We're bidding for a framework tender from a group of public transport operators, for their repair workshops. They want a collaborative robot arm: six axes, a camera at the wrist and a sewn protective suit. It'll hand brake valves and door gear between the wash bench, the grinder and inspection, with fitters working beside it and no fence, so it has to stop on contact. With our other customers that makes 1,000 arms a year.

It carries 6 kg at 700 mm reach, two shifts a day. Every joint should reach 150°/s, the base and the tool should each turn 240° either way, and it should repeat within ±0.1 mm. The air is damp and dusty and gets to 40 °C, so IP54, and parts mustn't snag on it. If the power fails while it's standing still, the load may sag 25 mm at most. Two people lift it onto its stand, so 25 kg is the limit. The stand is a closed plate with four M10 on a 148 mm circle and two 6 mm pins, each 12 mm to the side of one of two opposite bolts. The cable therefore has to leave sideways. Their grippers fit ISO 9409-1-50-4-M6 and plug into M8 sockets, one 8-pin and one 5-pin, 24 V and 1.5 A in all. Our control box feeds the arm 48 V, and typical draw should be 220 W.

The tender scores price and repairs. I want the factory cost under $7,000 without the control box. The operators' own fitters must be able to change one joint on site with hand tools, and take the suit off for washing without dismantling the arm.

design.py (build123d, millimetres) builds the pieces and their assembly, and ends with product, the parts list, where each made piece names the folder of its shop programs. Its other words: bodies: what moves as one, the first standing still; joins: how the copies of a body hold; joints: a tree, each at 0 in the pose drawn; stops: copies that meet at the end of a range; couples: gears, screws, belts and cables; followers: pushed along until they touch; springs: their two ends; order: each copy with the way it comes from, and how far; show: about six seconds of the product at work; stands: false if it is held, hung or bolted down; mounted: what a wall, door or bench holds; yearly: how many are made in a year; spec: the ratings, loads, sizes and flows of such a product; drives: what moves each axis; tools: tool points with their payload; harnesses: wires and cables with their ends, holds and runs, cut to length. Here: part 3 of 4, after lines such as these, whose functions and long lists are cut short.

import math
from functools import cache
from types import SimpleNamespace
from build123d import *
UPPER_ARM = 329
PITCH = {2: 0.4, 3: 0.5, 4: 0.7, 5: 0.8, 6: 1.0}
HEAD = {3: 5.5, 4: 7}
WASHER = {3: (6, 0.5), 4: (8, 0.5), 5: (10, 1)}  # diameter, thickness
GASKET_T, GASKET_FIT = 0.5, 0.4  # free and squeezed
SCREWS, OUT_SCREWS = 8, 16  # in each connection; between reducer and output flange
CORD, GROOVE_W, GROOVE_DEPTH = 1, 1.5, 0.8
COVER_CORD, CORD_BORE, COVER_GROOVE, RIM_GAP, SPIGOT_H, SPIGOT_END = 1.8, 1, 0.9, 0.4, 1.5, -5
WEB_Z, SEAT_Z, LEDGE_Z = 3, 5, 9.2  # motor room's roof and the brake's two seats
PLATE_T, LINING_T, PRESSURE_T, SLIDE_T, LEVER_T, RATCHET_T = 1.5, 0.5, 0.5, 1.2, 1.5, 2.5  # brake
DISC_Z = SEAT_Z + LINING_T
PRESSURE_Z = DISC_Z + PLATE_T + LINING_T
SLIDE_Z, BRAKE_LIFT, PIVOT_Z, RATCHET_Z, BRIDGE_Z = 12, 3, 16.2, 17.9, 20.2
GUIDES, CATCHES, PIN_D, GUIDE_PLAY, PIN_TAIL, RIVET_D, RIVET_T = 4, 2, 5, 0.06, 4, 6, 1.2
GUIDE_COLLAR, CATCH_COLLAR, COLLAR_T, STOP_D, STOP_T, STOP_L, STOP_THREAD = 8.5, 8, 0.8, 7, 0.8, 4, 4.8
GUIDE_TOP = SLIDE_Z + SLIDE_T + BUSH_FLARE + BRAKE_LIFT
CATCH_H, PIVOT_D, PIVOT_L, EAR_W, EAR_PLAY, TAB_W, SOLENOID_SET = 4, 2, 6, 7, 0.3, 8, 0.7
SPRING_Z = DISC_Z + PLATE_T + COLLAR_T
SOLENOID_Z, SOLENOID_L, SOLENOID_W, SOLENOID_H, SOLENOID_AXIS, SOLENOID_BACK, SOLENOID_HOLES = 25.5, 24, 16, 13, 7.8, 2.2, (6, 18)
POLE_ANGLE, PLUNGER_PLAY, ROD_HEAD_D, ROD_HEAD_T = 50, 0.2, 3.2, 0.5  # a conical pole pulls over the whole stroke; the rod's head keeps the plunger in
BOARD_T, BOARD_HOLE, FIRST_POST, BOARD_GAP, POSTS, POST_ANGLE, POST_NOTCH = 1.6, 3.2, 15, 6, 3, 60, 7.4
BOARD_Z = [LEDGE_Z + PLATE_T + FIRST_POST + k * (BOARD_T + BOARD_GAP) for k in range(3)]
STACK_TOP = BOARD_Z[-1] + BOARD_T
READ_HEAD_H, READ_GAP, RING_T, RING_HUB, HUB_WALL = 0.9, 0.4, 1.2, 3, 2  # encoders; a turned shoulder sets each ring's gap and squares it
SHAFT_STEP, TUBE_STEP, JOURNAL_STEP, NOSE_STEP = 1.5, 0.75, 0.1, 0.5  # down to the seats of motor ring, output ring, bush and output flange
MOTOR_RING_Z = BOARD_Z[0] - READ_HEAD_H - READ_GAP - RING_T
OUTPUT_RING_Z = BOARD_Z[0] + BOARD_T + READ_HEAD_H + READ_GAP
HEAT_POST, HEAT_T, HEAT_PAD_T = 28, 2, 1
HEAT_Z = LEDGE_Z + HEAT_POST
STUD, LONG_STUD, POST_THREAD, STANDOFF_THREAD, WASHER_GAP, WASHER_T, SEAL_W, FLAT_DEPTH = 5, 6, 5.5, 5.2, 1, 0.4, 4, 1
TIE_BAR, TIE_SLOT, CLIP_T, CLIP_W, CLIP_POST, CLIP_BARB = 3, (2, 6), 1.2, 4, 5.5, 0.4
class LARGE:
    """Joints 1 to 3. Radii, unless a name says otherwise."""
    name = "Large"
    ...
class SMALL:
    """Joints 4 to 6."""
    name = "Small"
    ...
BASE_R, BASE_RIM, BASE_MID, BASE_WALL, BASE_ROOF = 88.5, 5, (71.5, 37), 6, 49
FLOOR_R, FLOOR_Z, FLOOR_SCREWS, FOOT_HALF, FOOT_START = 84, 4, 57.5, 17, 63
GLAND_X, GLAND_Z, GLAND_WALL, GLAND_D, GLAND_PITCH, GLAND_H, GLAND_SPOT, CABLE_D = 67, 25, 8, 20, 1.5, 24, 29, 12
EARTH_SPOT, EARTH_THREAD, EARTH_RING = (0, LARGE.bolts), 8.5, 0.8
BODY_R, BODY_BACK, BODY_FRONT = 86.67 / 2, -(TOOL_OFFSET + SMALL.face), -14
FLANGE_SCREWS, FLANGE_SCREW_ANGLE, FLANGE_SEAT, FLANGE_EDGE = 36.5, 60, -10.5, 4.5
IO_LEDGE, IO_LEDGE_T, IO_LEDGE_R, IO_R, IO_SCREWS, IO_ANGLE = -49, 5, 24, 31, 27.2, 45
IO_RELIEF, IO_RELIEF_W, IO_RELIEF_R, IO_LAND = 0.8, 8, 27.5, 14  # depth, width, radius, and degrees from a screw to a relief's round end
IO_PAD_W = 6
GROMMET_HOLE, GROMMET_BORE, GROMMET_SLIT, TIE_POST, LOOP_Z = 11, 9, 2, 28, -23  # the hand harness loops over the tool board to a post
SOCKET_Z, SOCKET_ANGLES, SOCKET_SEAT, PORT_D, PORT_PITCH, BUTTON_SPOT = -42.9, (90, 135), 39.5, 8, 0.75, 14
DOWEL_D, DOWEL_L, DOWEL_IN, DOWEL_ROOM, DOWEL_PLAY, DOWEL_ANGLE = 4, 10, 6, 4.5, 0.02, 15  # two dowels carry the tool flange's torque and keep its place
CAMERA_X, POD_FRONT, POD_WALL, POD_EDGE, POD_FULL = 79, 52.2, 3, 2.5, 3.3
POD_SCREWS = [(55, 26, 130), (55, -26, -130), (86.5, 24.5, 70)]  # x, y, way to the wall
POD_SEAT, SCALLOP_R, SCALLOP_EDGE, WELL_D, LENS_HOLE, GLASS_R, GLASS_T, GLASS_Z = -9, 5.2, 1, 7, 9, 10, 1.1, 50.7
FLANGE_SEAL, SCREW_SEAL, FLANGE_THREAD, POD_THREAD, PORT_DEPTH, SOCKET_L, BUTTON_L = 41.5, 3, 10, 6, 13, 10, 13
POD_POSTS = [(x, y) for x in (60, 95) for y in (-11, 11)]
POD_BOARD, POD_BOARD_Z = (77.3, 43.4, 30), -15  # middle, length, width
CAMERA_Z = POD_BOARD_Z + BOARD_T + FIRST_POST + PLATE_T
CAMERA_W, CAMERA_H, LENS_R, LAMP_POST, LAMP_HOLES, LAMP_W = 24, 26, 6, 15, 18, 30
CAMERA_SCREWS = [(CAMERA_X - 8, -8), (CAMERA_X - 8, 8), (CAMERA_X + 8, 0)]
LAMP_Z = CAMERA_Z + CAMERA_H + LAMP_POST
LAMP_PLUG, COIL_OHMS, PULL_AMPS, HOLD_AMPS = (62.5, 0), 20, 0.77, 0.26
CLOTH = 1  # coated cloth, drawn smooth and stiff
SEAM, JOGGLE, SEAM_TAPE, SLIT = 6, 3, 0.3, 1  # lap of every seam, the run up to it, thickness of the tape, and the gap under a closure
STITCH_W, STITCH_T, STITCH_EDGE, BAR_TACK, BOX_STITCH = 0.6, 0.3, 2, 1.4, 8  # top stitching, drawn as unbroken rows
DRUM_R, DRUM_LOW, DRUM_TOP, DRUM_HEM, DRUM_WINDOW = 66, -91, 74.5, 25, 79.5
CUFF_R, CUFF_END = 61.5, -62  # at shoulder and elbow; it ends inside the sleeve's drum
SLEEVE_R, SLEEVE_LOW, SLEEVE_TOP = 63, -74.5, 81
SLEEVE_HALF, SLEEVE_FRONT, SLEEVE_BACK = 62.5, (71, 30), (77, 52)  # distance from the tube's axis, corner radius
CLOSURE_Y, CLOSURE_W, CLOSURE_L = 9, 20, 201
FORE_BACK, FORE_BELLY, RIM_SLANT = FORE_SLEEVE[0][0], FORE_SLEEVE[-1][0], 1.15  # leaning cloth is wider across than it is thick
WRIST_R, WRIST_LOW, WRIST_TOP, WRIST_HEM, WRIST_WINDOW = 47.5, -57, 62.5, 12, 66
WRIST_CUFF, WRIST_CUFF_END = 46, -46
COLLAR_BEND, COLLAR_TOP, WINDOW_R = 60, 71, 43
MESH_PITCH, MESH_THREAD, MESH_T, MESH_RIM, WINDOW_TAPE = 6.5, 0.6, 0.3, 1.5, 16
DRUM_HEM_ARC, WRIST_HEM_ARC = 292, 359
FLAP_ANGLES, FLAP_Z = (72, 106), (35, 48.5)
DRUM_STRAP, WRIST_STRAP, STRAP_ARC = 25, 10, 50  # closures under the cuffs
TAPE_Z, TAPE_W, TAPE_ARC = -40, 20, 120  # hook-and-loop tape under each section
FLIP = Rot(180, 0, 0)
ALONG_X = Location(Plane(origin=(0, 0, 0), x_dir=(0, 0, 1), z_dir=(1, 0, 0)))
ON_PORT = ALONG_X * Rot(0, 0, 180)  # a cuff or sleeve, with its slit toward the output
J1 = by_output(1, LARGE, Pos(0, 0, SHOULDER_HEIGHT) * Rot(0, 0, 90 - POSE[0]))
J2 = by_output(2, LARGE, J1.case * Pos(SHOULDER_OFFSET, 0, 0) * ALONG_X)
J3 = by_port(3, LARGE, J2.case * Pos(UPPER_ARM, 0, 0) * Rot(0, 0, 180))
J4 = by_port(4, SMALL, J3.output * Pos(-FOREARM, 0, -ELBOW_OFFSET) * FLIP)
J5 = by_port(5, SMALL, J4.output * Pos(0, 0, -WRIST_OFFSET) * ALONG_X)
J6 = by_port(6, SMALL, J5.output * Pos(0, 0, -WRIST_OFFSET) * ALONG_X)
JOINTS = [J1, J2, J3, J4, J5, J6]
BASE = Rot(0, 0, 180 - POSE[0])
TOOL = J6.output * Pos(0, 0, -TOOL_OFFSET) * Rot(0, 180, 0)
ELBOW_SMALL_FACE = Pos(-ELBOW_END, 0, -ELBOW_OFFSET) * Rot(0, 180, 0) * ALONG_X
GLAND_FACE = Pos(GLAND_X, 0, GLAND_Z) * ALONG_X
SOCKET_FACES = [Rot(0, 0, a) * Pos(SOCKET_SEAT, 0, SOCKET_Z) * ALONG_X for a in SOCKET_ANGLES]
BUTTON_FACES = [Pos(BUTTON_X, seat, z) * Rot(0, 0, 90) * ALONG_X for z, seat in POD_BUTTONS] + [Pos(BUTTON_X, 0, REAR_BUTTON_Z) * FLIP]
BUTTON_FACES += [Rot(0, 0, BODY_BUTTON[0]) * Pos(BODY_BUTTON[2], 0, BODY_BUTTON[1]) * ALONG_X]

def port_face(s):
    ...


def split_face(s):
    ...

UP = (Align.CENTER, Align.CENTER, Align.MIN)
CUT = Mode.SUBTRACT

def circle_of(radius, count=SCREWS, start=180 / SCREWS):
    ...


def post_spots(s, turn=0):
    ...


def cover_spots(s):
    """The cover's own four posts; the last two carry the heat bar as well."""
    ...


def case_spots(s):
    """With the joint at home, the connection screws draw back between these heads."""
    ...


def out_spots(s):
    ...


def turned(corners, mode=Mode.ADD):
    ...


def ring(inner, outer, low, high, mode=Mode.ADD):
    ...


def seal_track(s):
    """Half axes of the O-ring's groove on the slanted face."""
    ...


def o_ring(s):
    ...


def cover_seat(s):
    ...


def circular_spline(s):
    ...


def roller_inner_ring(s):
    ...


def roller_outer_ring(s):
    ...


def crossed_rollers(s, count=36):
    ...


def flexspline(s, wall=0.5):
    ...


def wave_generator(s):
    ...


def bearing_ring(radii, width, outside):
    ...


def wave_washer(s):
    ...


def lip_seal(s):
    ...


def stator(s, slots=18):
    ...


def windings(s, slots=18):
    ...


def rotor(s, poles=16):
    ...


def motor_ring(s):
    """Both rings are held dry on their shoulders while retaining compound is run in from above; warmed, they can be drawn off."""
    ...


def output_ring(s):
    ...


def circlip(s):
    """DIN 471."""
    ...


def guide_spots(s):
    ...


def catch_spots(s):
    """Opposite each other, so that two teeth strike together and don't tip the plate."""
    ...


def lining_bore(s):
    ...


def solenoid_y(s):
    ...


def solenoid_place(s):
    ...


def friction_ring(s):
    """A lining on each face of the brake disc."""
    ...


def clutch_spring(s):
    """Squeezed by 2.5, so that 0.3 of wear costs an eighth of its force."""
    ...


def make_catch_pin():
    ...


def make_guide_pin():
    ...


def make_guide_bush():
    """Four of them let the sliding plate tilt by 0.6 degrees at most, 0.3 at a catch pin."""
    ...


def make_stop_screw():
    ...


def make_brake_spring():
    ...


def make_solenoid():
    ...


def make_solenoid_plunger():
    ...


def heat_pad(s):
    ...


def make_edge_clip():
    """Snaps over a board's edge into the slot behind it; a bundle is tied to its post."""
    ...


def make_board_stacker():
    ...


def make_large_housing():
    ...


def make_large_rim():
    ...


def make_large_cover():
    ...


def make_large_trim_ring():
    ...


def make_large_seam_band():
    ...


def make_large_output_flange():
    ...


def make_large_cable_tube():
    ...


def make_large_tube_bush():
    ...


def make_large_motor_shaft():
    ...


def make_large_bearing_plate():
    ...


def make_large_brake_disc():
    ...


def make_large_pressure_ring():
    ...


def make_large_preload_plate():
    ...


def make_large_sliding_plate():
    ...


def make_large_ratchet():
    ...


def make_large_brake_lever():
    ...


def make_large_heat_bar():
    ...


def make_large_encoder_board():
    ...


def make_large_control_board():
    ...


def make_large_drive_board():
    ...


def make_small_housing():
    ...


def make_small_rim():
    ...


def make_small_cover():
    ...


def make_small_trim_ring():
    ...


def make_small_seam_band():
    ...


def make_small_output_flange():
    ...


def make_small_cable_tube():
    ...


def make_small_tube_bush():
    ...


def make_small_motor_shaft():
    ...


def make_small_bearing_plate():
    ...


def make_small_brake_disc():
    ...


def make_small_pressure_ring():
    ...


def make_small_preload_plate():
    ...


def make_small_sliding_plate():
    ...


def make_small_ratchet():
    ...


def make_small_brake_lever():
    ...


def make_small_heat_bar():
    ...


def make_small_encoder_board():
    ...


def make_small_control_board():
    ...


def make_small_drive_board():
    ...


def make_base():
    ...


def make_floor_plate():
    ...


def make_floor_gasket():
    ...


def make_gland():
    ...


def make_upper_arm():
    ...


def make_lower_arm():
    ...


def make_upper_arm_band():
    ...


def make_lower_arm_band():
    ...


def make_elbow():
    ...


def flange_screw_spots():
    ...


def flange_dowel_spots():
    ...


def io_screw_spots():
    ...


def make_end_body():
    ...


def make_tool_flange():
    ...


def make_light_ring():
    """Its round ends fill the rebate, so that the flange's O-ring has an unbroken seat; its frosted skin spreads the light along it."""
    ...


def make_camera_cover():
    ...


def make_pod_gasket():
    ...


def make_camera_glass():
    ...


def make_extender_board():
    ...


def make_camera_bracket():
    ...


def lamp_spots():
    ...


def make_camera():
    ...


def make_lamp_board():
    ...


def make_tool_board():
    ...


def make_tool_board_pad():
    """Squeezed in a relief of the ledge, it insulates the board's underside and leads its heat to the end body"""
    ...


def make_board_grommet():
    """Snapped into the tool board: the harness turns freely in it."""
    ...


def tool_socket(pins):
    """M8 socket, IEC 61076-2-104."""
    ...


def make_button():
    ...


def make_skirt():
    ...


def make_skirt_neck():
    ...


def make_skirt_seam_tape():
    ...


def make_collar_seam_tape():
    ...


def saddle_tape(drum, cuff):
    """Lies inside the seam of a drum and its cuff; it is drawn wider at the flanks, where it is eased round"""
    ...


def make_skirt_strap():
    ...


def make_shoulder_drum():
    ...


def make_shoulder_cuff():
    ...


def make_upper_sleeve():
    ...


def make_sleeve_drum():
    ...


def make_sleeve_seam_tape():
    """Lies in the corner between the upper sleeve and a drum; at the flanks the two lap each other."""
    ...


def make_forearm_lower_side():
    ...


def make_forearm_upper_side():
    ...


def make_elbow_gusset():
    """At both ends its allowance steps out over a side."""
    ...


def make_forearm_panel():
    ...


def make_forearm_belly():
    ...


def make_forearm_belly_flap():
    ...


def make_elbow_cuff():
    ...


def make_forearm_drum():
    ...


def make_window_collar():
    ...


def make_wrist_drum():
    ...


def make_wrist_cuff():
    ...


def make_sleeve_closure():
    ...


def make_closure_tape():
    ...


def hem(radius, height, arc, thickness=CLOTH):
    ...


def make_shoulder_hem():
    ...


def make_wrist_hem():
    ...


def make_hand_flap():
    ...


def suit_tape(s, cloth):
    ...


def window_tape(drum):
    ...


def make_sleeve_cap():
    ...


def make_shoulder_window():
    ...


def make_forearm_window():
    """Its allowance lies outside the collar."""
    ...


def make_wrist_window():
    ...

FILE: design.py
def stitch_row(radius, arc, width=STITCH_W):
    return Pos(0, 0, -width / 2) * hem(radius, width, arc, STITCH_T)


def make_closure_stitching():
    """Two rows hold the tape under the closure, and a box stitch its end at the elbow."""
    length, width = CLOSURE_L - 2 * STITCH_EDGE, CLOSURE_W - STITCH_EDGE
    with BuildPart() as thread:
        with BuildSketch():
            with Locations((CLOSURE_L / 2, 0)):
                Rectangle(length, width)
                Rectangle(length - 2 * STITCH_W, width - 2 * STITCH_W, mode=CUT)
            with Locations(*[(STITCH_EDGE + length - back, 0) for back in (0, BOX_STITCH)]):
                Rectangle(BAR_TACK, width, align=(Align.MAX, Align.CENTER))
        extrude(amount=STITCH_T)
    return thread.part


def window_mesh(radius):
    """The threads that reinforce a window, drawn as a layer under its film"""
    threads = 2 * int((radius - MESH_PITCH / 2) / MESH_PITCH) + 1
    with BuildPart() as mesh:
        with BuildSketch():
            with GridLocations(MESH_PITCH, 0, threads, 1):
                Rectangle(MESH_THREAD, 2 * radius)
            with GridLocations(0, MESH_PITCH, 1, threads):
                Rectangle(2 * radius, MESH_THREAD)
            Circle(radius - MESH_RIM / 2, mode=Mode.INTERSECT)
        extrude(amount=MESH_T)
        ring(radius - MESH_RIM, radius, 0, MESH_T)
    return mesh.part


# ---------------------------------------------------------------- standard parts
def hexagon(flats, low, height, mode=Mode.ADD):
    with BuildSketch(Plane.XY.offset(low), mode=Mode.PRIVATE) as section:
        RegularPolygon(flats / 2, 6, major_radius=False, rotation=30)
    extrude(section.sketch, height, mode=mode)


def socket_screw(d, length):
    with BuildPart() as screw:
        turned([(0, -length), (d / 2, -length), (d / 2, 0), (HEAD[d] / 2, 0), (HEAD[d] / 2, d, d / 10), (0, d)])
        hexagon({3: 2.5, 4: 3}[d], 0.45 * d, d, CUT)
    return screw.part


def hex_screw(d, length):
    """With its captive washer."""
    across, thickness = WASHER[d]
    with BuildPart() as screw:
        ring(0, d / 2, thickness - length, 0)
        ring(0, across / 2, 0, thickness)
        hexagon({3: 5.5, 5: 8}[d], thickness, {3: 2, 5: 3.5}[d])
    return screw.part


def make_button_screw(length=6):
    with BuildPart() as screw:
        turned([(0, -length), (1.5, -length), (1.5, 0), (2.85, 0), (2.85, 0.3), (2.3, 1.05), (1.2, 1.65), (0, 1.65)])
        hexagon(2, 0.65, 1, CUT)
    return screw.part


def pan_screw(length):
    with BuildPart() as screw:
        turned([(0, -length), (1, -length), (1, 0), (2, 0), (2, 0.7), (1.2, 1.6), (0, 1.6)])
        with Locations(Pos(0, 0, 0.7), Pos(0, 0, 0.7) * Rot(0, 0, 90)):
            Box(2, 0.5, 1, align=UP, mode=CUT)
    return screw.part


def round_o_ring(radius):
    with BuildPart() as seal:
        Torus(radius, CORD / 2)
    return seal.part


def flat_washer(d, thickness):
    with BuildPart() as washer:
        ring(d / 2 + 0.05, WASHER[d][0] / 2, 0, thickness)
    return washer.part


def dowel(d, length):
    with BuildPart() as pin:
        turned([(0, 0), (d / 2, 0, d / 10), (d / 2, length, d / 10), (0, length)])
    return pin.part


def standoff_floor(length):
    return max(length - STANDOFF_THREAD, 2)


def upper_post(s):
    return s.cover_post - HEAT_POST - HEAT_T


def standoff(d, length, stud):
    with BuildPart() as post:
        hexagon({2: 4, 3: 5.5}[d], 0, length)
        ring(0, d / 2, -stud, 0)
        ring(0, d / 2, standoff_floor(length), length, CUT)
    return post.part


# ---------------------------------------------------------------- placing
def fitted(s, frame, piece, places=(Pos(),)):
    """Copies of a piece in every joint of one size (None: in all six), in the frame of its case, output or brake."""
    return [getattr(j, frame) * place * piece for j in JOINTS if s in (None, j.size) for place in (places(j.size) if callable(places) else places)]


def at_spots(spots, z, turn=Pos()):
    return [Pos(x, y, z) * turn for x, y in spots]


def at_height(z):
    return [Pos(0, 0, z)]


def placed(frames, places, piece):
    return [frame * place * piece for frame in frames for place in places]


def connection_screws(s):
    return [Rot(0, 0, (k + 0.5) * 360 / SCREWS) * Pos(s.bolts, 0, s.flange_t) for k in range(SCREWS)]


def pivot_places(s):
    return [Pos(s.pivot_x, side * (s.arm + PIVOT_L / 2), PIVOT_Z) * Rot(side * 90, 0, 0) for side in (1, -1)]


def solenoid_screw_places(s):
    return [Pos(0, solenoid_y(s) + SOLENOID_AXIS + PLATE_T, SOLENOID_Z + z) * Rot(-90, 0, 0) for z in SOLENOID_HOLES]


TAPE_PLACE, OVER_SLIT = Pos(0, 0, TAPE_Z) * Rot(0, 0, 180 - TAPE_ARC / 2), Rot(0, 0, -STRAP_ARC / 2)

CLOSURES = [J2.case * Pos((UPPER_ARM - CLOSURE_L) / 2, CLOSURE_Y, -SLEEVE_FRONT[0]) * FLIP, J3.output * Pos(-CUFF_R - CLOSURE_L, 0, FORE_BELLY)]
WRIST_WINDOWS = [J5.case * Pos(0, 0, WRIST_WINDOW), J6.case * Pos(0, 0, WRIST_TOP)]
SHOULDER_HEM = J1.case * Pos(0, 0, DRUM_TOP - DRUM_HEM) * Rot(0, 0, 180 - DRUM_HEM_ARC / 2)
WRIST_HEM_PLACE, FLAP_PLACE = J5.case * Pos(0, 0, WRIST_TOP - WRIST_HEM), J6.case * ALONG_X * Rot(0, 0, FLAP_ANGLES[0])
UPPER_ENDS = [J2.case * port_face(LARGE), J3.case * port_face(LARGE)]
LOWER_ENDS = [J3.output * ELBOW_SMALL_FACE, J4.case * port_face(SMALL)]
LARGE_FACES = [j.output * Pos(0, 0, LARGE.face) for j in JOINTS[:3]] + UPPER_ENDS
SMALL_FACES = [j.output * Pos(0, 0, SMALL.face) for j in JOINTS[3:]] + LOWER_ENDS

if __name__ == "__main__":
    assembly = Compound(children=[
        BASE * make_base(),  # Base-1
        BASE * Pos(0, 0, FLOOR_Z - GASKET_FIT) * make_floor_gasket(),  # Floor gasket-1
        BASE * Pos(0, 0, FLOOR_Z - GASKET_FIT - PLATE_T) * make_floor_plate(),  # Floor plate-1
        *placed([BASE], at_spots(circle_of(FLOOR_SCREWS, 4, 45), FLOOR_Z - GASKET_FIT - PLATE_T, FLIP), make_button_screw()),  # Floor screw
        BASE * GLAND_FACE * make_gland(),  # Cable gland-1
        BASE * Pos(*EARTH_SPOT, BASE_ROOF - EARTH_RING) * FLIP * flat_washer(4, WASHER[4][1]),  # Earth washer-1
        BASE * Pos(*EARTH_SPOT, BASE_ROOF - EARTH_RING - WASHER[4][1]) * FLIP * socket_screw(4, 8),  # Earth screw-1
        UPPER_ENDS[0] * make_upper_arm(),  # Upper arm-1
        *placed(UPPER_ENDS, [Pos()], make_upper_arm_band()),  # Upper arm band
        J3.output * make_elbow(),  # Elbow-1
        LOWER_ENDS[0] * make_lower_arm(),  # Lower arm-1
        *placed(LOWER_ENDS, [Pos()], make_lower_arm_band()),  # Lower arm band
        *fitted(LARGE, "case", make_large_housing()),  # Large housing
        *fitted(LARGE, "case", make_large_rim()),  # Large rim
        *fitted(LARGE, "case", make_large_cover()),  # Large cover
        *fitted(LARGE, "case", make_large_trim_ring()),  # Large trim ring
        *fitted(LARGE, "case", o_ring(LARGE), [split_face(LARGE) * Pos(0, 0, COVER_CORD / 2 - COVER_GROOVE)]),  # Large cover O ring
        *fitted(LARGE, "output", make_large_seam_band()),  # Large seam band
        *fitted(LARGE, "output", make_large_output_flange()),  # Large output flange
        *fitted(LARGE, "output", make_large_cable_tube()),  # Large cable tube
        *fitted(LARGE, "output", circular_spline(LARGE)),  # Large circular spline
        *fitted(LARGE, "output", roller_inner_ring(LARGE)),  # Large output bearing inner ring
        *fitted(LARGE, "case", crossed_rollers(LARGE)),  # Large crossed rollers
        *fitted(LARGE, "case", roller_outer_ring(LARGE)),  # Large output bearing outer ring
        *fitted(LARGE, "case", flexspline(LARGE)),  # Large flexspline
        *fitted(LARGE, "brake", wave_generator(LARGE)),  # Large wave generator
        *fitted(LARGE, "case", socket_screw(LARGE.screw_d, LARGE.case_l), at_spots(case_spots(LARGE), LARGE.outer_z, FLIP)),  # Large reducer screw
        *fitted(LARGE, "output", socket_screw(LARGE.screw_d, LARGE.out_l), at_spots(out_spots(LARGE), LARGE.out_seat, FLIP)),  # Large output screw
        *fitted(LARGE, "brake", make_large_motor_shaft()),  # Large motor shaft
        *fitted(LARGE, "case", make_large_bearing_plate()),  # Large bearing plate
        *fitted(LARGE, "case", bearing_ring(LARGE.front, LARGE.bearing_w, False), at_height(LARGE.front_z)),  # Large front bearing inner ring
        *fitted(LARGE, "case", bearing_ring(LARGE.front, LARGE.bearing_w, True), at_height(LARGE.front_z)),  # Large front bearing outer ring
        *fitted(LARGE, "case", bearing_ring(LARGE.rear, LARGE.bearing_w, False), at_height(LARGE.rear_z)),  # Large rear bearing inner ring
        *fitted(LARGE, "case", bearing_ring(LARGE.rear, LARGE.bearing_w, True), at_height(LARGE.rear_z)),  # Large rear bearing outer ring
        *fitted(LARGE, "output", wave_washer(LARGE), at_height(LARGE.front_z - WASHER_GAP)),  # Large wave washer
        *fitted(LARGE, "case", lip_seal(LARGE), at_height(LARGE.floor_z - SEAL_W)),  # Large lip seal
        *fitted(LARGE, "case", stator(LARGE)),  # Large stator
        *fitted(LARGE, "case", windings(LARGE)),  # Large windings
        *fitted(LARGE, "brake", rotor(LARGE)),  # Large rotor
        *fitted(LARGE, "brake", make_large_brake_disc(), at_height(DISC_Z)),  # Large brake disc
        *fitted(LARGE, "brake", friction_ring(LARGE), at_height(SEAT_Z) + at_height(DISC_Z + PLATE_T)),  # Large friction ring
        *fitted(LARGE, "brake", make_large_pressure_ring(), at_height(PRESSURE_Z)),  # Large pressure ring
        *fitted(LARGE, "brake", clutch_spring(LARGE), at_height(PRESSURE_Z + PRESSURE_T)),  # Large clutch spring
        *fitted(LARGE, "brake", make_large_preload_plate()),  # Large preload plate
        *fitted(LARGE, "brake", make_large_sliding_plate(), at_height(SLIDE_Z)),  # Large sliding plate
        *fitted(LARGE, "brake", make_large_brake_lever()),  # Large brake lever
        *fitted(LARGE, "brake", make_large_ratchet(), at_height(RATCHET_Z)),  # Large ratchet
        *fitted(LARGE, "brake", circlip(LARGE), at_height(RATCHET_Z + RATCHET_T)),  # Large circlip
        *fitted(LARGE, "brake", motor_ring(LARGE), at_height(MOTOR_RING_Z)),  # Large motor encoder ring
        *fitted(LARGE, "output", output_ring(LARGE), at_height(OUTPUT_RING_Z)),  # Large output encoder ring
        *fitted(LARGE, "case", make_large_encoder_board(), at_height(BOARD_Z[0])),  # Large encoder board
        *fitted(LARGE, "case", make_large_control_board(), at_height(BOARD_Z[1])),  # Large control board
        *fitted(LARGE, "case", make_large_drive_board(), at_height(BOARD_Z[2])),  # Large drive board
        *fitted(LARGE, "case", make_large_tube_bush()),  # Large tube bush
        *fitted(LARGE, "case", make_large_heat_bar(), at_height(HEAT_Z)),  # Large heat bar
        *fitted(LARGE, "case", heat_pad(LARGE), at_height(HEAT_Z + HEAT_T)),  # Large heat pad
        *placed(LARGE_FACES, connection_screws(LARGE), hex_screw(LARGE.bolt_d, LARGE.bolt_l)),  # Large joint screw
        *placed(LARGE_FACES, [Pos(LARGE.bolts, 0, -LARGE.pin_d - 2)], dowel(LARGE.pin_d, LARGE.pin_l)),  # Large key pin
        *placed(LARGE_FACES, at_height(CORD / 2 - LARGE.pilot_h - GROOVE_DEPTH), round_o_ring(LARGE.pilot_seal)),  # Large pilot O ring
        *fitted(LARGE, "case", round_o_ring(LARGE.plate_seal), at_height(LARGE.floor_z - GROOVE_DEPTH + CORD / 2)),  # Large plate O ring
        *fitted(SMALL, "case", make_small_housing()),  # Small housing
        *fitted(SMALL, "case", make_small_rim()),  # Small rim
        *fitted(SMALL, "case", make_small_cover()),  # Small cover
        *fitted(SMALL, "case", make_small_trim_ring()),  # Small trim ring
        *fitted(SMALL, "case", o_ring(SMALL), [split_face(SMALL) * Pos(0, 0, COVER_CORD / 2 - COVER_GROOVE)]),  # Small cover O ring
        *fitted(SMALL, "output", make_small_seam_band()),  # Small seam band
        *fitted(SMALL, "output", make_small_output_flange()),  # Small output flange
        *fitted(SMALL, "output", make_small_cable_tube()),  # Small cable tube
        *fitted(SMALL, "output", circular_spline(SMALL)),  # Small circular spline
        *fitted(SMALL, "output", roller_inner_ring(SMALL)),  # Small output bearing inner ring
        *fitted(SMALL, "case", crossed_rollers(SMALL)),  # Small crossed rollers
        *fitted(SMALL, "case", roller_outer_ring(SMALL)),  # Small output bearing outer ring
        *fitted(SMALL, "case", flexspline(SMALL)),  # Small flexspline
        *fitted(SMALL, "brake", wave_generator(SMALL)),  # Small wave generator
        *fitted(SMALL, "case", socket_screw(SMALL.screw_d, SMALL.case_l), at_spots(case_spots(SMALL), SMALL.outer_z, FLIP)),  # Small reducer screw
        *fitted(SMALL, "output", socket_screw(SMALL.screw_d, SMALL.out_l), at_spots(out_spots(SMALL), SMALL.out_seat, FLIP)),  # Small output screw
        *fitted(SMALL, "brake", make_small_motor_shaft()),  # Small motor shaft
        *fitted(SMALL, "case", make_small_bearing_plate()),  # Small bearing plate
        *fitted(SMALL, "case", bearing_ring(SMALL.front, SMALL.bearing_w, False), at_height(SMALL.front_z)),  # Small front bearing inner ring
        *fitted(SMALL, "case", bearing_ring(SMALL.front, SMALL.bearing_w, True), at_height(SMALL.front_z)),  # Small front bearing outer ring
        *fitted(SMALL, "case", bearing_ring(SMALL.rear, SMALL.bearing_w, False), at_height(SMALL.rear_z)),  # Small rear bearing inner ring
        *fitted(SMALL, "case", bearing_ring(SMALL.rear, SMALL.bearing_w, True), at_height(SMALL.rear_z)),  # Small rear bearing outer ring
        *fitted(SMALL, "output", wave_washer(SMALL), at_height(SMALL.front_z - WASHER_GAP)),  # Small wave washer
        *fitted(SMALL, "case", lip_seal(SMALL), at_height(SMALL.floor_z - SEAL_W)),  # Small lip seal
        *fitted(SMALL, "case", stator(SMALL)),  # Small stator
        *fitted(SMALL, "case", windings(SMALL)),  # Small windings
        *fitted(SMALL, "brake", rotor(SMALL)),  # Small rotor
        *fitted(SMALL, "brake", make_small_brake_disc(), at_height(DISC_Z)),  # Small brake disc
        *fitted(SMALL, "brake", friction_ring(SMALL), at_height(SEAT_Z) + at_height(DISC_Z + PLATE_T)),  # Small friction ring
        *fitted(SMALL, "brake", make_small_pressure_ring(), at_height(PRESSURE_Z)),  # Small pressure ring
        *fitted(SMALL, "brake", clutch_spring(SMALL), at_height(PRESSURE_Z + PRESSURE_T)),  # Small clutch spring
        *fitted(SMALL, "brake", make_small_preload_plate()),  # Small preload plate
        *fitted(SMALL, "brake", make_small_sliding_plate(), at_height(SLIDE_Z)),  # Small sliding plate
        *fitted(SMALL, "brake", make_small_brake_lever()),  # Small brake lever
        *fitted(SMALL, "brake", make_small_ratchet(), at_height(RATCHET_Z)),  # Small ratchet
        *fitted(SMALL, "brake", circlip(SMALL), at_height(RATCHET_Z + RATCHET_T)),  # Small circlip
        *fitted(SMALL, "brake", motor_ring(SMALL), at_height(MOTOR_RING_Z)),  # Small motor encoder ring
        *fitted(SMALL, "output", output_ring(SMALL), at_height(OUTPUT_RING_Z)),  # Small output encoder ring
        *fitted(SMALL, "case", make_small_encoder_board(), at_height(BOARD_Z[0])),  # Small encoder board
        *fitted(SMALL, "case", make_small_control_board(), at_height(BOARD_Z[1])),  # Small control board
        *fitted(SMALL, "case", make_small_drive_board(), at_height(BOARD_Z[2])),  # Small drive board
        *fitted(SMALL, "case", make_small_tube_bush()),  # Small tube bush
        *fitted(SMALL, "case", make_small_heat_bar(), at_height(HEAT_Z)),  # Small heat bar
        *fitted(SMALL, "case", heat_pad(SMALL), at_height(HEAT_Z + HEAT_T)),  # Small heat pad
        *placed(SMALL_FACES, connection_screws(SMALL), hex_screw(SMALL.bolt_d, SMALL.bolt_l)),  # Small joint screw
        *placed(SMALL_FACES, [Pos(SMALL.bolts, 0, -SMALL.pin_d - 2)], dowel(SMALL.pin_d, SMALL.pin_l)),  # Small key pin
        *placed(SMALL_FACES, at_height(CORD / 2 - SMALL.pilot_h - GROOVE_DEPTH), round_o_ring(SMALL.pilot_seal)),  # Small pilot O ring
        *fitted(SMALL, "case", round_o_ring(SMALL.plate_seal), at_height(SMALL.floor_z - GROOVE_DEPTH + CORD / 2)),  # Small plate O ring
        *fitted(None, "brake", make_guide_pin(), lambda s: at_spots(guide_spots(s), 0)),  # Guide pin
        *fitted(None, "brake", make_brake_spring(), lambda s: at_spots(guide_spots(s), SPRING_Z)),  # Brake spring
        *fitted(None, "brake", make_guide_bush(), lambda s: at_spots(guide_spots(s), 0)),  # Guide bush
        *fitted(None, "brake", make_stop_screw(), lambda s: at_spots(guide_spots(s), GUIDE_TOP)),  # Stop screw
        *fitted(None, "brake", make_catch_pin(), lambda s: at_spots(catch_spots(s), 0)),  # Catch pin
        *fitted(None, "brake", dowel(PIVOT_D, PIVOT_L), pivot_places),  # Pivot pin
        *fitted(None, "brake", make_solenoid(), lambda s: [solenoid_place(s)]),  # Solenoid
        *fitted(None, "brake", make_solenoid_plunger(), lambda s: [solenoid_place(s)]),  # Solenoid plunger
        *fitted(None, "brake", pan_screw(4), solenoid_screw_places),  # Solenoid screw
        *fitted(None, "case", standoff(3, FIRST_POST, LONG_STUD), lambda s: at_spots(post_spots(s), LEDGE_Z + PLATE_T)),  # Brake standoff
        *fitted(None, "case", standoff(3, BOARD_GAP, STUD), lambda s: [p for z in BOARD_Z[:2] for p in at_spots(post_spots(s), z + BOARD_T)]),  # Board standoff
        *fitted(None, "case", standoff(3, HEAT_POST, STUD), lambda s: at_spots(cover_spots(s)[2:], LEDGE_Z)),  # Heat post
        *fitted(None, "case", make_button_screw(5), lambda s: at_spots(post_spots(s), STACK_TOP)),  # Board screw
        *fitted(LARGE, "case", standoff(3, LARGE.cover_post, STUD), at_spots(cover_spots(LARGE)[:2], LEDGE_Z)),  # Large cover standoff
        *fitted(LARGE, "case", standoff(3, upper_post(LARGE), LONG_STUD), at_spots(cover_spots(LARGE)[2:], HEAT_Z + HEAT_T)),  # Large upper standoff
        *fitted(SMALL, "case", standoff(3, SMALL.cover_post, STUD), at_spots(cover_spots(SMALL)[:2], LEDGE_Z)),  # Small cover standoff
        *fitted(SMALL, "case", standoff(3, upper_post(SMALL), LONG_STUD), at_spots(cover_spots(SMALL)[2:], HEAT_Z + HEAT_T)),  # Small upper standoff
        *fitted(None, "case", make_board_stacker(), lambda s: [Pos(0, s.stacker_y, z + BOARD_T) for z in BOARD_Z[:2]]),  # Board stacker
        *fitted(None, "case", make_edge_clip(), lambda s: [Pos(x, 0, STACK_TOP) * FLIP for x in (1 - s.tube_bore, s.board_notch)]),  # Edge clip
        *fitted(None, "case", flat_washer(3, WASHER[3][1]), lambda s: at_spots(cover_spots(s), cover_seat(s))),  # Cover screw seal
        *fitted(None, "case", make_button_screw(), lambda s: at_spots(cover_spots(s), cover_seat(s) + WASHER[3][1])),  # Cover screw
        TOOL * make_end_body(),  # End body-1
        TOOL * make_tool_flange(),  # Tool flange-1
        *placed([TOOL], at_spots(flange_dowel_spots(), BODY_FRONT - DOWEL_IN), dowel(DOWEL_D, DOWEL_L)),  # Flange dowel
        *placed([TOOL], at_spots(flange_screw_spots(), FLANGE_SEAT), socket_screw(4, 12)),  # Flange screw
        TOOL * Pos(0, 0, BODY_FRONT + GROOVE_DEPTH - CORD / 2) * round_o_ring(FLANGE_SEAL),  # Flange O ring-1
        *placed([TOOL], at_spots(flange_screw_spots(), BODY_FRONT + GROOVE_DEPTH - CORD / 2), round_o_ring(SCREW_SEAL)),  # Flange screw O ring
        TOOL * make_light_ring(),  # Light ring-1
        *placed([TOOL * Pos(0, 0, IO_LEDGE - IO_RELIEF)], [Rot(0, 0, 120 * k) for k in range(3)], make_tool_board_pad()),  # Tool board heat pad
        TOOL * Pos(0, 0, IO_LEDGE) * make_tool_board(),  # Tool board-1
        TOOL * Pos(0, 0, IO_LEDGE) * make_board_grommet(),  # Board grommet-1
        TOOL * Pos(*io_screw_spots()[0], IO_LEDGE + BOARD_T) * standoff(3, TIE_POST, LONG_STUD),  # Tie post-1
        *placed([TOOL], at_spots(io_screw_spots()[1:], IO_LEDGE + BOARD_T), make_button_screw()),  # Tool board screw
        TOOL * SOCKET_FACES[0] * tool_socket(8),  # Digital socket-1
        TOOL * SOCKET_FACES[1] * tool_socket(5),  # Analogue socket-1
        *placed([TOOL], BUTTON_FACES, make_button()),  # Button
        TOOL * Pos(0, 0, POD_BOARD_Z) * make_extender_board(),  # Extender board-1
        *placed([TOOL], at_spots(POD_POSTS, POD_BOARD_Z + BOARD_T), standoff(3, FIRST_POST, LONG_STUD)),  # Camera standoff
        TOOL * Pos(0, 0, CAMERA_Z - PLATE_T) * make_camera_bracket(),  # Camera bracket-1
        *placed([TOOL], at_spots(POD_POSTS, CAMERA_Z), make_button_screw()),  # Bracket screw
        TOOL * Pos(0, 0, CAMERA_Z) * make_camera(),  # Camera-1
        *placed([TOOL], at_spots(CAMERA_SCREWS, CAMERA_Z - PLATE_T, FLIP), make_button_screw()),  # Camera screw
        *placed([TOOL], at_spots(lamp_spots(), CAMERA_Z + CAMERA_H), standoff(2, LAMP_POST, 3)),  # Lamp standoff
        TOOL * Pos(0, 0, LAMP_Z) * make_lamp_board(),  # Lamp board-1
        *placed([TOOL], at_spots(lamp_spots(), LAMP_Z + BOARD_T), pan_screw(5)),  # Lamp screw
        TOOL * Pos(0, 0, BODY_FRONT) * make_pod_gasket(),  # Pod gasket-1
        TOOL * make_camera_cover(),  # Camera cover-1
        TOOL * Pos(CAMERA_X, 0, GLASS_Z) * make_camera_glass(),  # Camera glass-1
        *placed([TOOL], at_spots([spot[:2] for spot in POD_SCREWS], POD_SEAT), socket_screw(3, 10)),  # Pod screw
        BASE * make_skirt(),  # Skirt-1
        BASE * make_skirt_neck(),  # Skirt neck-1
        BASE * make_skirt_seam_tape(),  # Skirt seam tape-1
        BASE * OVER_SLIT * make_skirt_strap(),  # Skirt strap-1
        J1.case * TAPE_PLACE * suit_tape(LARGE, DRUM_R),  # Shoulder tape-1
        *placed([J2.case, J3.case], [TAPE_PLACE], suit_tape(LARGE, SLEEVE_R)),  # Sleeve tape
        *fitted(SMALL, "case", suit_tape(SMALL, WRIST_R), [TAPE_PLACE]),  # Wrist tape
        J1.case * make_shoulder_drum(),  # Shoulder drum-1
        J1.case * ON_PORT * make_shoulder_cuff(),  # Shoulder cuff-1
        J1.case * saddle_tape(DRUM_R, CUFF_R),  # Shoulder seam tape-1
        J1.case * Pos(0, 0, DRUM_LOW) * OVER_SLIT * hem(DRUM_R, DRUM_STRAP, STRAP_ARC),  # Shoulder strap-1
        SHOULDER_HEM * make_shoulder_hem(),  # Shoulder hem-1
        *placed([SHOULDER_HEM], at_height(STITCH_EDGE) + at_height(DRUM_HEM - STITCH_EDGE), stitch_row(DRUM_R + CLOTH, DRUM_HEM_ARC)),  # Shoulder stitching
        J1.case * Pos(0, 0, DRUM_WINDOW - WINDOW_TAPE) * window_tape(DRUM_R),  # Shoulder window tape-1
        J1.case * Pos(0, 0, DRUM_WINDOW) * make_shoulder_window(),  # Shoulder window-1
        J1.case * Pos(0, 0, DRUM_WINDOW - CLOTH - MESH_T) * window_mesh(DRUM_R - 4.5 * CLOTH),  # Shoulder mesh-1
        *placed([J2.case, J3.case], [Pos()], make_sleeve_drum()),  # Sleeve drum
        *placed([J2.case, J3.case], at_height(SLEEVE_TOP), make_sleeve_cap()),  # Sleeve cap
        J2.case * ON_PORT * make_upper_sleeve(),  # Upper sleeve-1
        *placed([J2.case, J3.case], [Pos()], make_sleeve_seam_tape()),  # Sleeve seam tape
        J3.output * make_forearm_lower_side(),  # Forearm lower side-1
        J3.output * make_forearm_upper_side(),  # Forearm upper side-1
        J3.output * make_elbow_gusset(),  # Elbow gusset-1
        J3.output * make_forearm_panel(),  # Forearm panel-1
        J3.output * make_forearm_belly(),  # Forearm belly-1
        J3.output * make_forearm_belly_flap(),  # Forearm belly flap-1
        J3.output * Rot(0, 0, 180) * make_elbow_cuff(),  # Elbow cuff-1
        *placed(CLOSURES, [Pos()], make_closure_tape()),  # Closure tape
        *placed(CLOSURES, at_height(CLOTH), make_sleeve_closure()),  # Sleeve closure
        *placed(CLOSURES, at_height(2 * CLOTH), make_closure_stitching()),  # Closure stitching
        J4.case * make_forearm_drum(),  # Forearm drum-1
        J4.case * Pos(0, 0, COLLAR_BEND) * make_window_collar(),  # Window collar-1
        J4.case * make_collar_seam_tape(),  # Collar seam tape-1
        J4.case * Pos(0, 0, COLLAR_TOP + MESH_T + CLOTH) * make_forearm_window(),  # Forearm window-1
        J4.case * Pos(0, 0, COLLAR_TOP) * window_mesh(WINDOW_R),  # Forearm mesh-1
        *placed([J5.case, J6.case], [Pos()], make_wrist_drum()),  # Wrist drum
        *placed([J5.case, J6.case], [ON_PORT], make_wrist_cuff()),  # Wrist cuff
        *placed([J5.case, J6.case], [Pos()], saddle_tape(WRIST_R, WRIST_CUFF)),  # Wrist seam tape
        *placed([J5.case, J6.case], [Pos(0, 0, WRIST_LOW) * OVER_SLIT], hem(WRIST_R, WRIST_STRAP, STRAP_ARC)),  # Wrist strap
        WRIST_HEM_PLACE * make_wrist_hem(),  # Wrist hem-1
        *placed([WRIST_HEM_PLACE], at_height(STITCH_EDGE) + at_height(WRIST_HEM - STITCH_EDGE), stitch_row(WRIST_R + CLOTH, WRIST_HEM_ARC)),  # Wrist stitching
        J6.case * Pos(0, 0, WRIST_TOP - SEAM) * stitch_row(WRIST_R, WRIST_HEM_ARC),  # Hand stitching-1
        FLAP_PLACE * Pos(0, 0, FLAP_Z[0]) * make_hand_flap(),  # Hand flap-1
        *placed([FLAP_PLACE], at_height(FLAP_Z[0] + CLOTH) + at_height(FLAP_Z[1] - CLOTH), stitch_row(WRIST_CUFF + CLOTH, FLAP_ANGLES[1] - FLAP_ANGLES[0], BAR_TACK)),  # Flap stitching
        *placed(WRIST_WINDOWS, at_height(-WINDOW_TAPE), window_tape(WRIST_R)),  # Wrist window tape
        *placed(WRIST_WINDOWS, [Pos()], make_wrist_window()),  # Wrist window
        *placed(WRIST_WINDOWS, at_height(-CLOTH - MESH_T), window_mesh(WRIST_R - 4.5 * CLOTH)),  # Wrist mesh
    ])


# ---------------------------------------------------------------- product
def point(frame, *xyz):
    return [round(v, 4) for v in (frame * Pos(*xyz)).position]


def way(frame, *xyz):
    return [round(v, 7) for v in ((frame * Pos(*xyz)).position - frame.position).normalized()]


def named(piece, count, before=0):
    return [f"{piece}-{before + k + 1}" for k in range(count)]


def own(j, piece, count=1):
    """A joint's copies of a piece that comes in two sizes."""
    return named(f"{j.size.name} {piece}", count, count * ((j.number - 1) % 3))


def common(j, piece, count=1):
    """A joint's copies of a piece that both sizes share."""
    return named(piece, count, count * (j.number - 1))


def tapped(spots, d, start, end, face=Pos(), pitch=None, male=False):
    return [{"male": male, "d": d, "pitch": pitch or PITCH[d], "from": point(face, x, y, start), "to": point(face, x, y, end)} for x, y in spots]


def standoff_entry(d, length, stud, metal="brass"):
    grams = round({"brass": 0.02, "aluminium": 0.0075}[metal] * d * d * (length + 1), 1)
    return {"bought": f"male-female hexagon standoff M{d} x {length} + {stud}, {metal}", "material": metal, "finish": metal, "grams": grams,
            "threads": tapped([(0, 0)], d, 0, -stud, male=True) + tapped([(0, 0)], d, length, standoff_floor(length))}


def made(name, material, finish, **more):
    pieces[name] = {"folder": name.lower().replace(" ", "_"), "material": material, "finish": finish, **more}


def bought(name, unit, material, finish, grams, **more):
    pieces[name] = {"bought": unit, "material": material, "finish": finish, "grams": grams, **more}


GREY, SILVER, SUIT, CAST, BAR = "#77797c paint", "#d2d3d6 paint", "#b3bbe8 fabric", "aluminium A356", "aluminium 6061-T6"
pieces = {}
for name, finish in (("Base", SILVER), ("Upper arm", GREY), ("Elbow", "#939598 paint"), ("Lower arm", GREY), ("End body", SILVER), ("Camera cover", SILVER)):
    made(name, CAST, finish)
made("Floor plate", "aluminium 5052-H32", "aluminium")
made("Camera bracket", "aluminium 5052-H32", "aluminium")
made("Tool flange", BAR, "anodised aluminium")
made("Light ring", "PC", "#e4e8ea plastic")
made("Guide pin", "bolt steel 23MnB4", "bright steel", set=True, threads=tapped([(0, 0)], 3, GUIDE_TOP, GUIDE_TOP - STOP_THREAD))
made("Catch pin", "case-hardening steel 16MnCr5", "blackened steel", set=True)
made("Guide bush", "phosphor bronze", "bronze", set=True)
made("Brake spring", "stainless steel 304", "stainless steel")
for name in ("Upper arm band", "Lower arm band"):
    made(name, "rubber NBR", "#a4a6a8 rubber")
for name in ("Floor gasket", "Pod gasket"):
    made(name, "rubber NBR", "#8a8c8e rubber")
for name, colour in (("Tool board", "green"), ("Extender board", "green"), ("Lamp board", "black")):
    made(name, "FR4", colour)
for name in ("Skirt", "Skirt neck", "Shoulder drum", "Shoulder cuff", "Shoulder hem", "Sleeve drum", "Sleeve cap", "Upper sleeve", "Sleeve closure", "Forearm lower side",
             "Forearm upper side", "Elbow gusset", "Forearm panel", "Forearm belly", "Forearm belly flap", "Elbow cuff", "Forearm drum", "Window collar", "Wrist drum", "Wrist cuff",
             "Wrist hem", "Hand flap"):
    made(name, "fabric", SUIT)
for name, grams in (("Shoulder", 0.9), ("Forearm", 0.4), ("Wrist", 0.5)):
    made(f"{name} window", "PVC", "clear", flexible=True)
    bought(f"{name} mesh", f"polyester scrim, mesh {MESH_PITCH}, off the roll, for the {name.lower()}", "fabric", "white fabric", grams)

for s, frame, rated, motor, front, rear, grams in ((LARGE, 25, 67, "85 x 18, bore 34, 48 V, 1.55 N m at 9 A, 3100 rpm", 6806, 6807, (160, 310, 27, 520, 115, 130, 270, 200, 150, 24, 29)),
                                                   (SMALL, 17, 24, "60 x 10, bore 24, 48 V, 0.5 N m at 4 A, 4000 rpm", 6704, 6705, (62, 135, 9, 205, 48, 45, 68, 70, 54, 6, 7))):
    n, gear = s.name, f"strain wave reducer, hat unit {frame} with crossed roller bearing, 100 to 1, with its O-rings; {rated} N m at 2000 rpm, {s.rated} on average, {s.peak} at peak, {s.momentary} in an emergency"
    for name, material, finish in (("housing", CAST, GREY), ("rim", "PC-ABS", "#dcdde0 plastic"), ("cover", "PC-ABS", "#808285 plastic"),
                                   ("trim ring", "PC-ABS", "#b4b6b9 plastic"), ("tube bush", "phenolic laminate", "brown plastic"), ("heat bar", "aluminium 1050-H14", "aluminium"),
                                   ("seam band", "rubber NBR", "#a4a6a8 rubber"), ("output flange", BAR, "anodised aluminium"), ("cable tube", BAR, "aluminium"),
                                   ("motor shaft", "alloy steel 42CrMo4", "bright steel"), ("bearing plate", BAR, "aluminium"),
                                   ("brake disc", "spring steel", "blackened steel"), ("pressure ring", "spring steel", "blackened steel"),
                                   ("preload plate", "steel DC01", "zinc steel"), ("sliding plate", "spring steel", "blackened steel"),
                                   ("brake lever", "steel DC01", "zinc steel"), ("ratchet", "steel C45", "blackened steel"),
                                   ("encoder board", "FR4", "green"), ("control board", "FR4", "green"), ("drive board", "FR4", "green")):
        made(f"{n} {name}", material, finish)
    bought(f"{n} circular spline", gear, "ductile iron", "grey steel", grams[0])
    bought(f"{n} output bearing inner ring", gear, "bearing steel", "bright steel", grams[1],
           threads=tapped(out_spots(s), s.screw_d, s.spline_z + s.spline_t, s.out_seat + s.out_l + 1.5))
    bought(f"{n} crossed rollers", gear, "bearing steel", "bright steel", grams[2])
    bought(f"{n} output bearing outer ring", gear, "bearing steel", "bright steel", grams[3])
    bought(f"{n} flexspline", gear, "alloy steel", "grey steel", grams[4])
    bought(f"{n} wave generator", gear, "bearing steel", "bright steel", grams[5])
    bought(f"{n} stator", f"frameless torque motor {motor}", "laminated silicon steel", "steel", grams[6])
    bought(f"{n} windings", f"frameless torque motor {motor}", "copper, potted", "copper", grams[7])
    bought(f"{n} rotor", f"frameless torque motor {motor}", "steel ring with neodymium magnets", "nickel", grams[8])
    for place, number, radii, mass in (("front", front, s.front, grams[9]), ("rear", rear, s.rear, grams[10])):
        for side, share in (("inner", 0.35), ("outer", 0.65)):
            bought(f"{n} {place} bearing {side} ring", f"thin section ball bearing {number}-2RS, {2 * radii[0]:g} x {2 * radii[1]:g} x {s.bearing_w}", "bearing steel", "bright steel", round(share * mass, 1))
    bought(f"{n} wave washer", f"wave spring washer for bearing {front}, {WASHER_T} thick, 40 N", "spring steel", "blackened steel", round(0.0025 * s.front[1] ** 2, 2), flexible=True)
    bought(f"{n} friction ring", f"organic friction lining {2 * lining_bore(s):g} x {2 * s.disc} x {LINING_T}, friction 0.35", "phenolic friction material", "#4a4038 plastic", round(0.055 * s.disc, 1))
    bought(f"{n} clutch spring", f"wave spring washer {2 * s.disc} x {s.clutch_t}, four waves, {s.clutch_newtons} N", "spring steel", "blackened steel", round(0.2 * s.disc * s.clutch_t, 1), flexible=True)
    bought(f"{n} heat pad", f"insulating thermal gap pad {s.heat_w / 2:g} x {3 * s.bridge_pitch - 2:.0f} x {HEAT_PAD_T}, 3 W/mK, self-adhesive", "silicone", "#8f9bb0 rubber", round(0.04 * s.heat_w, 1))
    bought(f"{n} lip seal", f"rotary shaft seal {2 * s.rear[0]:g} x {2 * s.seal_r:g} x {SEAL_W}, nbr", "rubber NBR", "black rubber", 3)
    bought(f"{n} cover O ring", f"hollow O-ring {sum(seal_track(s)) - COVER_CORD:.0f} x {COVER_CORD}, bore {CORD_BORE}, NBR 50, seals at 10 to 50% squeeze", "rubber NBR", "black rubber", round(0.013 * s.barrel, 1))
    bought(f"{n} circlip", f"shaft circlip DIN 471 {2 * s.tail} x {s.clip_t}", "spring steel", "blackened steel", 2.5, flexible=True)
    bought(f"{n} motor encoder ring", f"magnetic encoder ring {2 * s.encoder}, bore {2 * (s.tail - SHAFT_STEP):g}, nonius tracks of 32 and 31 pole pairs, {s.pole} mm poles", "steel", "black", 0.4 * s.encoder)
    bought(f"{n} output encoder ring", f"magnetic encoder ring {2 * s.encoder}, bore {2 * (s.tube - TUBE_STEP):g}, hub {RING_HUB} long, nonius tracks of 32 and 31 pole pairs, {s.pole} mm poles, absolute 19 bit", "steel", "black", 0.5 * s.encoder)
    # Class 12.9. At a friction of 0.15 the output ring carries 460 N m in the large joints and 175 N m in the small, twice the brake's slip
    pieces[f"{n} reducer screw"] = {"bought": f"ISO4762 M{s.screw_d}x{s.case_l}"}
    pieces[f"{n} output screw"] = {"bought": f"ISO4762 M{s.screw_d}x{s.out_l}"}
    bought(f"{n} joint screw", f"hexagon screw M{s.bolt_d} x {s.bolt_l} with captive washer, class 12.9, adhesive patch", "alloy steel", "blackened steel",
           round(0.0085 * s.bolt_d ** 2 * s.bolt_l, 1), threads=tapped([(0, 0)], s.bolt_d, 0, WASHER[s.bolt_d][1] - s.bolt_l, male=True))
    pieces[f"{n} key pin"] = {"bought": f"ISO2338 {s.pin_d}x{s.pin_l}"}
    pieces[f"{n} cover standoff"] = standoff_entry(3, s.cover_post, STUD, "aluminium")
    pieces[f"{n} upper standoff"] = standoff_entry(3, upper_post(s), LONG_STUD, "aluminium")

# Every screw and standoff goes in with thread locker. The cover screws have a six-lobe recess, drawn as a hexagon
for name, size in (("Pivot pin", f"ISO2338 {PIVOT_D}x{PIVOT_L}"), ("Solenoid screw", "ISO7045 M2x4"), ("Lamp screw", "ISO7045 M2x5"),
                   ("Flange dowel", f"ISO2338 {DOWEL_D}x{DOWEL_L}"), ("Flange screw", "ISO4762 M4x12"), ("Earth screw", "ISO4762 M4x8"), ("Pod screw", "ISO4762 M3x10"), ("Board screw", "ISO7380 M3x5"),
                   *((f"{use} screw", "ISO7380 M3x6") for use in ("Cover", "Floor", "Tool board", "Bracket", "Camera"))):
    pieces[name] = {"bought": size}
for name in ("Flange screw", "Pod screw"):
    pieces[name]["finish"] = "stainless steel"
pieces["Brake standoff"] = standoff_entry(3, FIRST_POST, LONG_STUD)
pieces["Board standoff"] = standoff_entry(3, BOARD_GAP, STUD)
pieces["Heat post"] = standoff_entry(3, HEAT_POST, STUD, "aluminium")
pieces["Tie post"] = standoff_entry(3, TIE_POST, LONG_STUD, "aluminium")
pieces["Camera standoff"] = standoff_entry(3, FIRST_POST, LONG_STUD)
pieces["Lamp standoff"] = standoff_entry(2, LAMP_POST, 3)
bought("Stop screw", f"ultra-low head socket screw M3 x {STOP_L}, head {STOP_D} x {STOP_T}, adhesive patch", "alloy steel", "blackened steel", 0.4, threads=tapped([(0, 0)], 3, 0, -STOP_L, male=True))
# Springs and moving weight ask 2.2 N at the start and 3.4 N at the end. The current is regulated, so the force stays as the coil warms: at 100 C it takes 20.3 of the 24 V
SOLENOID = (f"push solenoid 24 V chopped, {COIL_OHMS} ohm, class F, frame {SOLENOID_L} x {SOLENOID_W} x {SOLENOID_H}, stroke {BRAKE_LIFT}, "
            f"{POLE_ANGLE} degree conical pole, captive plunger, starts with 3.5 N at {PULL_AMPS} A, holds 5.5 N at {HOLD_AMPS} A, 1.4 W")
bought("Solenoid", SOLENOID, "steel and copper", "zinc steel", 21, threads=tapped([(0, z) for z in SOLENOID_HOLES], 2, -SOLENOID_AXIS, SOLENOID_BACK - SOLENOID_AXIS, Rot(90, 0, 0)))
bought("Solenoid plunger", SOLENOID, "nickel-plated steel", "steel", 4)
bought("Board stacker", "board-to-board stacking connector pair 2 x 10, 1.27 pitch, 6 high", "nylon and brass", "black plastic", 0.6)
bought("Edge clip", "nylon edge clip with tie post, for 1.6 mm boards", "PA6", "white plastic", 0.07, flexible=True)
bought("Tool board heat pad", f"insulating thermal gap pad, arc {IO_PAD_W} x 50 x {HEAT_PAD_T}, 3 W/mK, self-adhesive", "silicone", "#8f9bb0 rubber", 0.9)
bought("Board grommet", f"nylon snap bushing, slit, for a hole of {GROMMET_HOLE} in 1.6 mm panels, bore {GROMMET_BORE}", "PA6", "white plastic", 0.2, flexible=True)
bought("Cable gland", "nickel-plated cable gland M20 x 1.5 with rubber lock ring", "brass", "nickel-plated", 47, threads=tapped([(0, 0)], GLAND_D, 0, -7, pitch=GLAND_PITCH, male=True))
for name, pins in (("Digital socket", 8), ("Analogue socket", 5)):
    bought(name, f"circular connector M8, {pins} pins, panel, front mount, sealed, 30 V, 1.5 A", "brass", "nickel-plated", 6, threads=tapped([(0, 0)], PORT_D, 0, -SOCKET_L, pitch=PORT_PITCH, male=True))
bought("Button", "panel push button 8 mm, momentary, sealed, 24 V 0.5 A, with leads", "stainless steel", "stainless steel", 4, threads=tapped([(0, 0)], PORT_D, 0, -BUTTON_L, pitch=PORT_PITCH, male=True))
bought("Camera", "USB colour camera 5 MP with lens, 5 V 1.5 W", "aluminium", "black", 38,
       threads=tapped(CAMERA_SCREWS, 3, 0, POST_THREAD) + tapped(lamp_spots(), 2, CAMERA_H, CAMERA_H - 4))
for name, kind, grams in (("Shoulder tape", "on 3 mm foam", 4), ("Sleeve tape", "2 mm closed", 2), ("Wrist tape", "2 mm closed", 1.5)):
    bought(name, f"hook-and-loop tape {TAPE_W} wide, {kind}, hook side self-adhesive, loop side sewn", "fabric", "black fabric", grams)
for name, width, length in (("Skirt strap", WRIST_STRAP, 60), ("Shoulder strap", DRUM_STRAP, 60), ("Wrist strap", WRIST_STRAP, 40), ("Closure tape", CLOSURE_W, CLOSURE_L),
                            ("Shoulder window tape", WINDOW_TAPE, 405), ("Wrist window tape", WINDOW_TAPE, 285)):
    bought(name, f"hook-and-loop tape {width} x {length}, low profile, sew-on", "fabric", SUIT if "strap" in name else "black fabric", round(width * length / 2000, 1))
for name, length in (("Skirt", 410), ("Shoulder", 440), ("Sleeve", 600), ("Collar", 290), ("Wrist", 330)):
    bought(f"{name} seam tape", f"bias tape {2 * SEAM} x {length}, coated polyester, sew-on", "fabric", SUIT, round(length / 500, 1))
for name, grams in (("Shoulder", 0.06), ("Closure", 0.08), ("Wrist", 0.05), ("Hand", 0.05), ("Flap", 0.02)):
    bought(f"{name} stitching", f"bonded polyester sewing thread Tex 70, off the cone, for the {name.lower()}", "fabric", "#3b4166 fabric", grams)
for name, radius in (("Flange", FLANGE_SEAL), ("Flange screw", SCREW_SEAL), ("Large pilot", LARGE.pilot_seal), ("Large plate", LARGE.plate_seal),
                     ("Small pilot", SMALL.pilot_seal), ("Small plate", SMALL.plate_seal)):
    bought(f"{name} O ring", f"O-ring {2 * radius - CORD:g} x {CORD}, NBR 70", "rubber NBR", "black rubber", round(0.006 * radius, 2))
bought("Cover screw seal", "sealing washer 3 x 6 x 0.5, polyamide", "PA6", "black plastic", 0.01)
bought("Earth washer", "serrated lock washer DIN 6798 A 4.3", "spring steel", "zinc steel", 0.15)
bought("Camera glass", f"coated glass window {2 * GLASS_R} x {GLASS_T}", "glass", "clear", 1)


def put(copies, frame, *side, travel=60):
    return {"put": copies, "from": way(frame, *(side or (0, 0, 1))), "travel": travel}


def group(name, steps, frame, *side, travel=60):
    return [{"group": name, "steps": steps}, put(["@" + name], frame, *side, travel=travel)]


def clipped(copies, frame):
    return {"put": copies, "path": [[round(far * v, 4) for v in way(frame, *side)] for far, side in ((TIE_BAR + 2, (1, 0, 0)), (30, (0, 0, 1)))]}


def wrapped(*copies):
    return [{"put": [copy], "in_place": "wound"} for copy in copies]


DOWN = (0, 0, -1)
REDUCER = ("circular spline", "output bearing inner ring", "crossed rollers", "output bearing outer ring", "flexspline", "wave generator")


def module_steps(j):
    """A joint, built on the bench without its cover."""
    s, f, tag = j.size, j.brake, f"J{j.number}"
    one = lambda *names: [own(j, name)[0] for name in names]
    spacers, stackers, pivots, linings = common(j, "Board standoff", 2 * POSTS), common(j, "Board stacker", 2), common(j, "Pivot pin", 2), own(j, "friction ring", 2)
    shaft = [{"put": one("motor shaft")}, put(one("rear bearing inner ring", "rear bearing outer ring"), f, travel=80),
             *group(f"{tag} bearing plate", [{"put": one("bearing plate")}, put(one("lip seal", "plate O ring"), f, travel=15)], f, travel=80), put(one("rotor"), f)]
    flange = [{"put": one("output flange")}, put(one("cable tube"), f, travel=25), put(one("wave washer"), f, travel=120), put(own(j, "joint screw", SCREWS), f, travel=130)]
    disc = [{"put": one("brake disc")}, put(common(j, "Guide pin", GUIDES), f, travel=15)]
    catch = [{"put": one("sliding plate")}, put(common(j, "Catch pin", CATCHES), f, travel=10), put(common(j, "Guide bush", GUIDES), f, *DOWN, travel=10)]
    brake = [{"put": one("preload plate")}, put(one("clutch spring"), f, *DOWN, travel=10),
             *group(f"{tag} pressure ring", [{"put": one("pressure ring")}, put(linings[1:], f, *DOWN, travel=10)], f, *DOWN, travel=10),
             *group(f"{tag} brake disc", disc, f, *DOWN, travel=15), put(common(j, "Brake spring", GUIDES), f, travel=45), *group(f"{tag} sliding plate", catch, f, travel=45),
             put(common(j, "Stop screw", GUIDES), f, travel=45), put(one("brake lever"), f, travel=45), put(pivots[:1], f, 0, 1, 0, travel=30),
             put(pivots[1:], f, 0, -1, 0, travel=30), put(common(j, "Solenoid") + common(j, "Solenoid plunger"), f, travel=30),
             put(common(j, "Solenoid screw", 2), f, 0, 1, 0, travel=15)]
    return [{"put": one("housing")}, put(one("stator", "windings"), f, *DOWN, travel=75), *group(f"{tag} shaft", shaft, f, *DOWN, travel=100),
            put(one(*REDUCER), f, *DOWN), put(own(j, "reducer screw", len(s.case_angles)), f, *DOWN), put(one("front bearing inner ring", "front bearing outer ring"), f, *DOWN, travel=15),
            *group(f"{tag} flange", flange, f, *DOWN, travel=120), put(own(j, "output screw", OUT_SCREWS), f, *DOWN, travel=45),
            put(linings[:1], f, travel=65), *group(f"{tag} brake", brake, f, travel=65), put(common(j, "Brake standoff", POSTS), f), put(one("ratchet"), f), put(one("circlip"), f),
            put(common(j, "Heat post", 2) + own(j, "cover standoff", 2), f), put(one("motor encoder ring"), f, travel=70),
            *group(f"{tag} encoder board", [{"put": one("encoder board")}, put(one("tube bush"), f, travel=10)], f), put(one("output encoder ring"), f),
            put(stackers[:1], f), put(spacers[:POSTS], f), put(one("control board"), f), put(stackers[1:], f), put(spacers[POSTS:], f),
            *group(f"{tag} heat bar", [{"put": one("heat bar")}, put(one("heat pad"), f, travel=10)], f), put(own(j, "upper standoff", 2), f),
            put(one("drive board"), f), put(common(j, "Board screw", POSTS), f), clipped(common(j, "Edge clip", 2), j.case)]


def tube_screws(s, end):
    return named(f"{s.name} joint screw", SCREWS, (3 + end) * SCREWS)


def tube_steps(tube, s, ends):
    """An arm with its screws laid in the slots of both flanges."""
    return [{"put": [tube]}] + [put([screw], ends[end] * place, 1, 0, 0, travel=25) for end in (0, 1) for screw, place in zip(tube_screws(s, end), connection_screws(s))]


LINKS = ["base", "shoulder", "upper arm", "forearm", "wrist 1", "wrist 2", "end module"]
bodies = {link: [] for link in LINKS}
joins, joints, couples, drives, followers, springs, stops = ([] for _ in range(7))
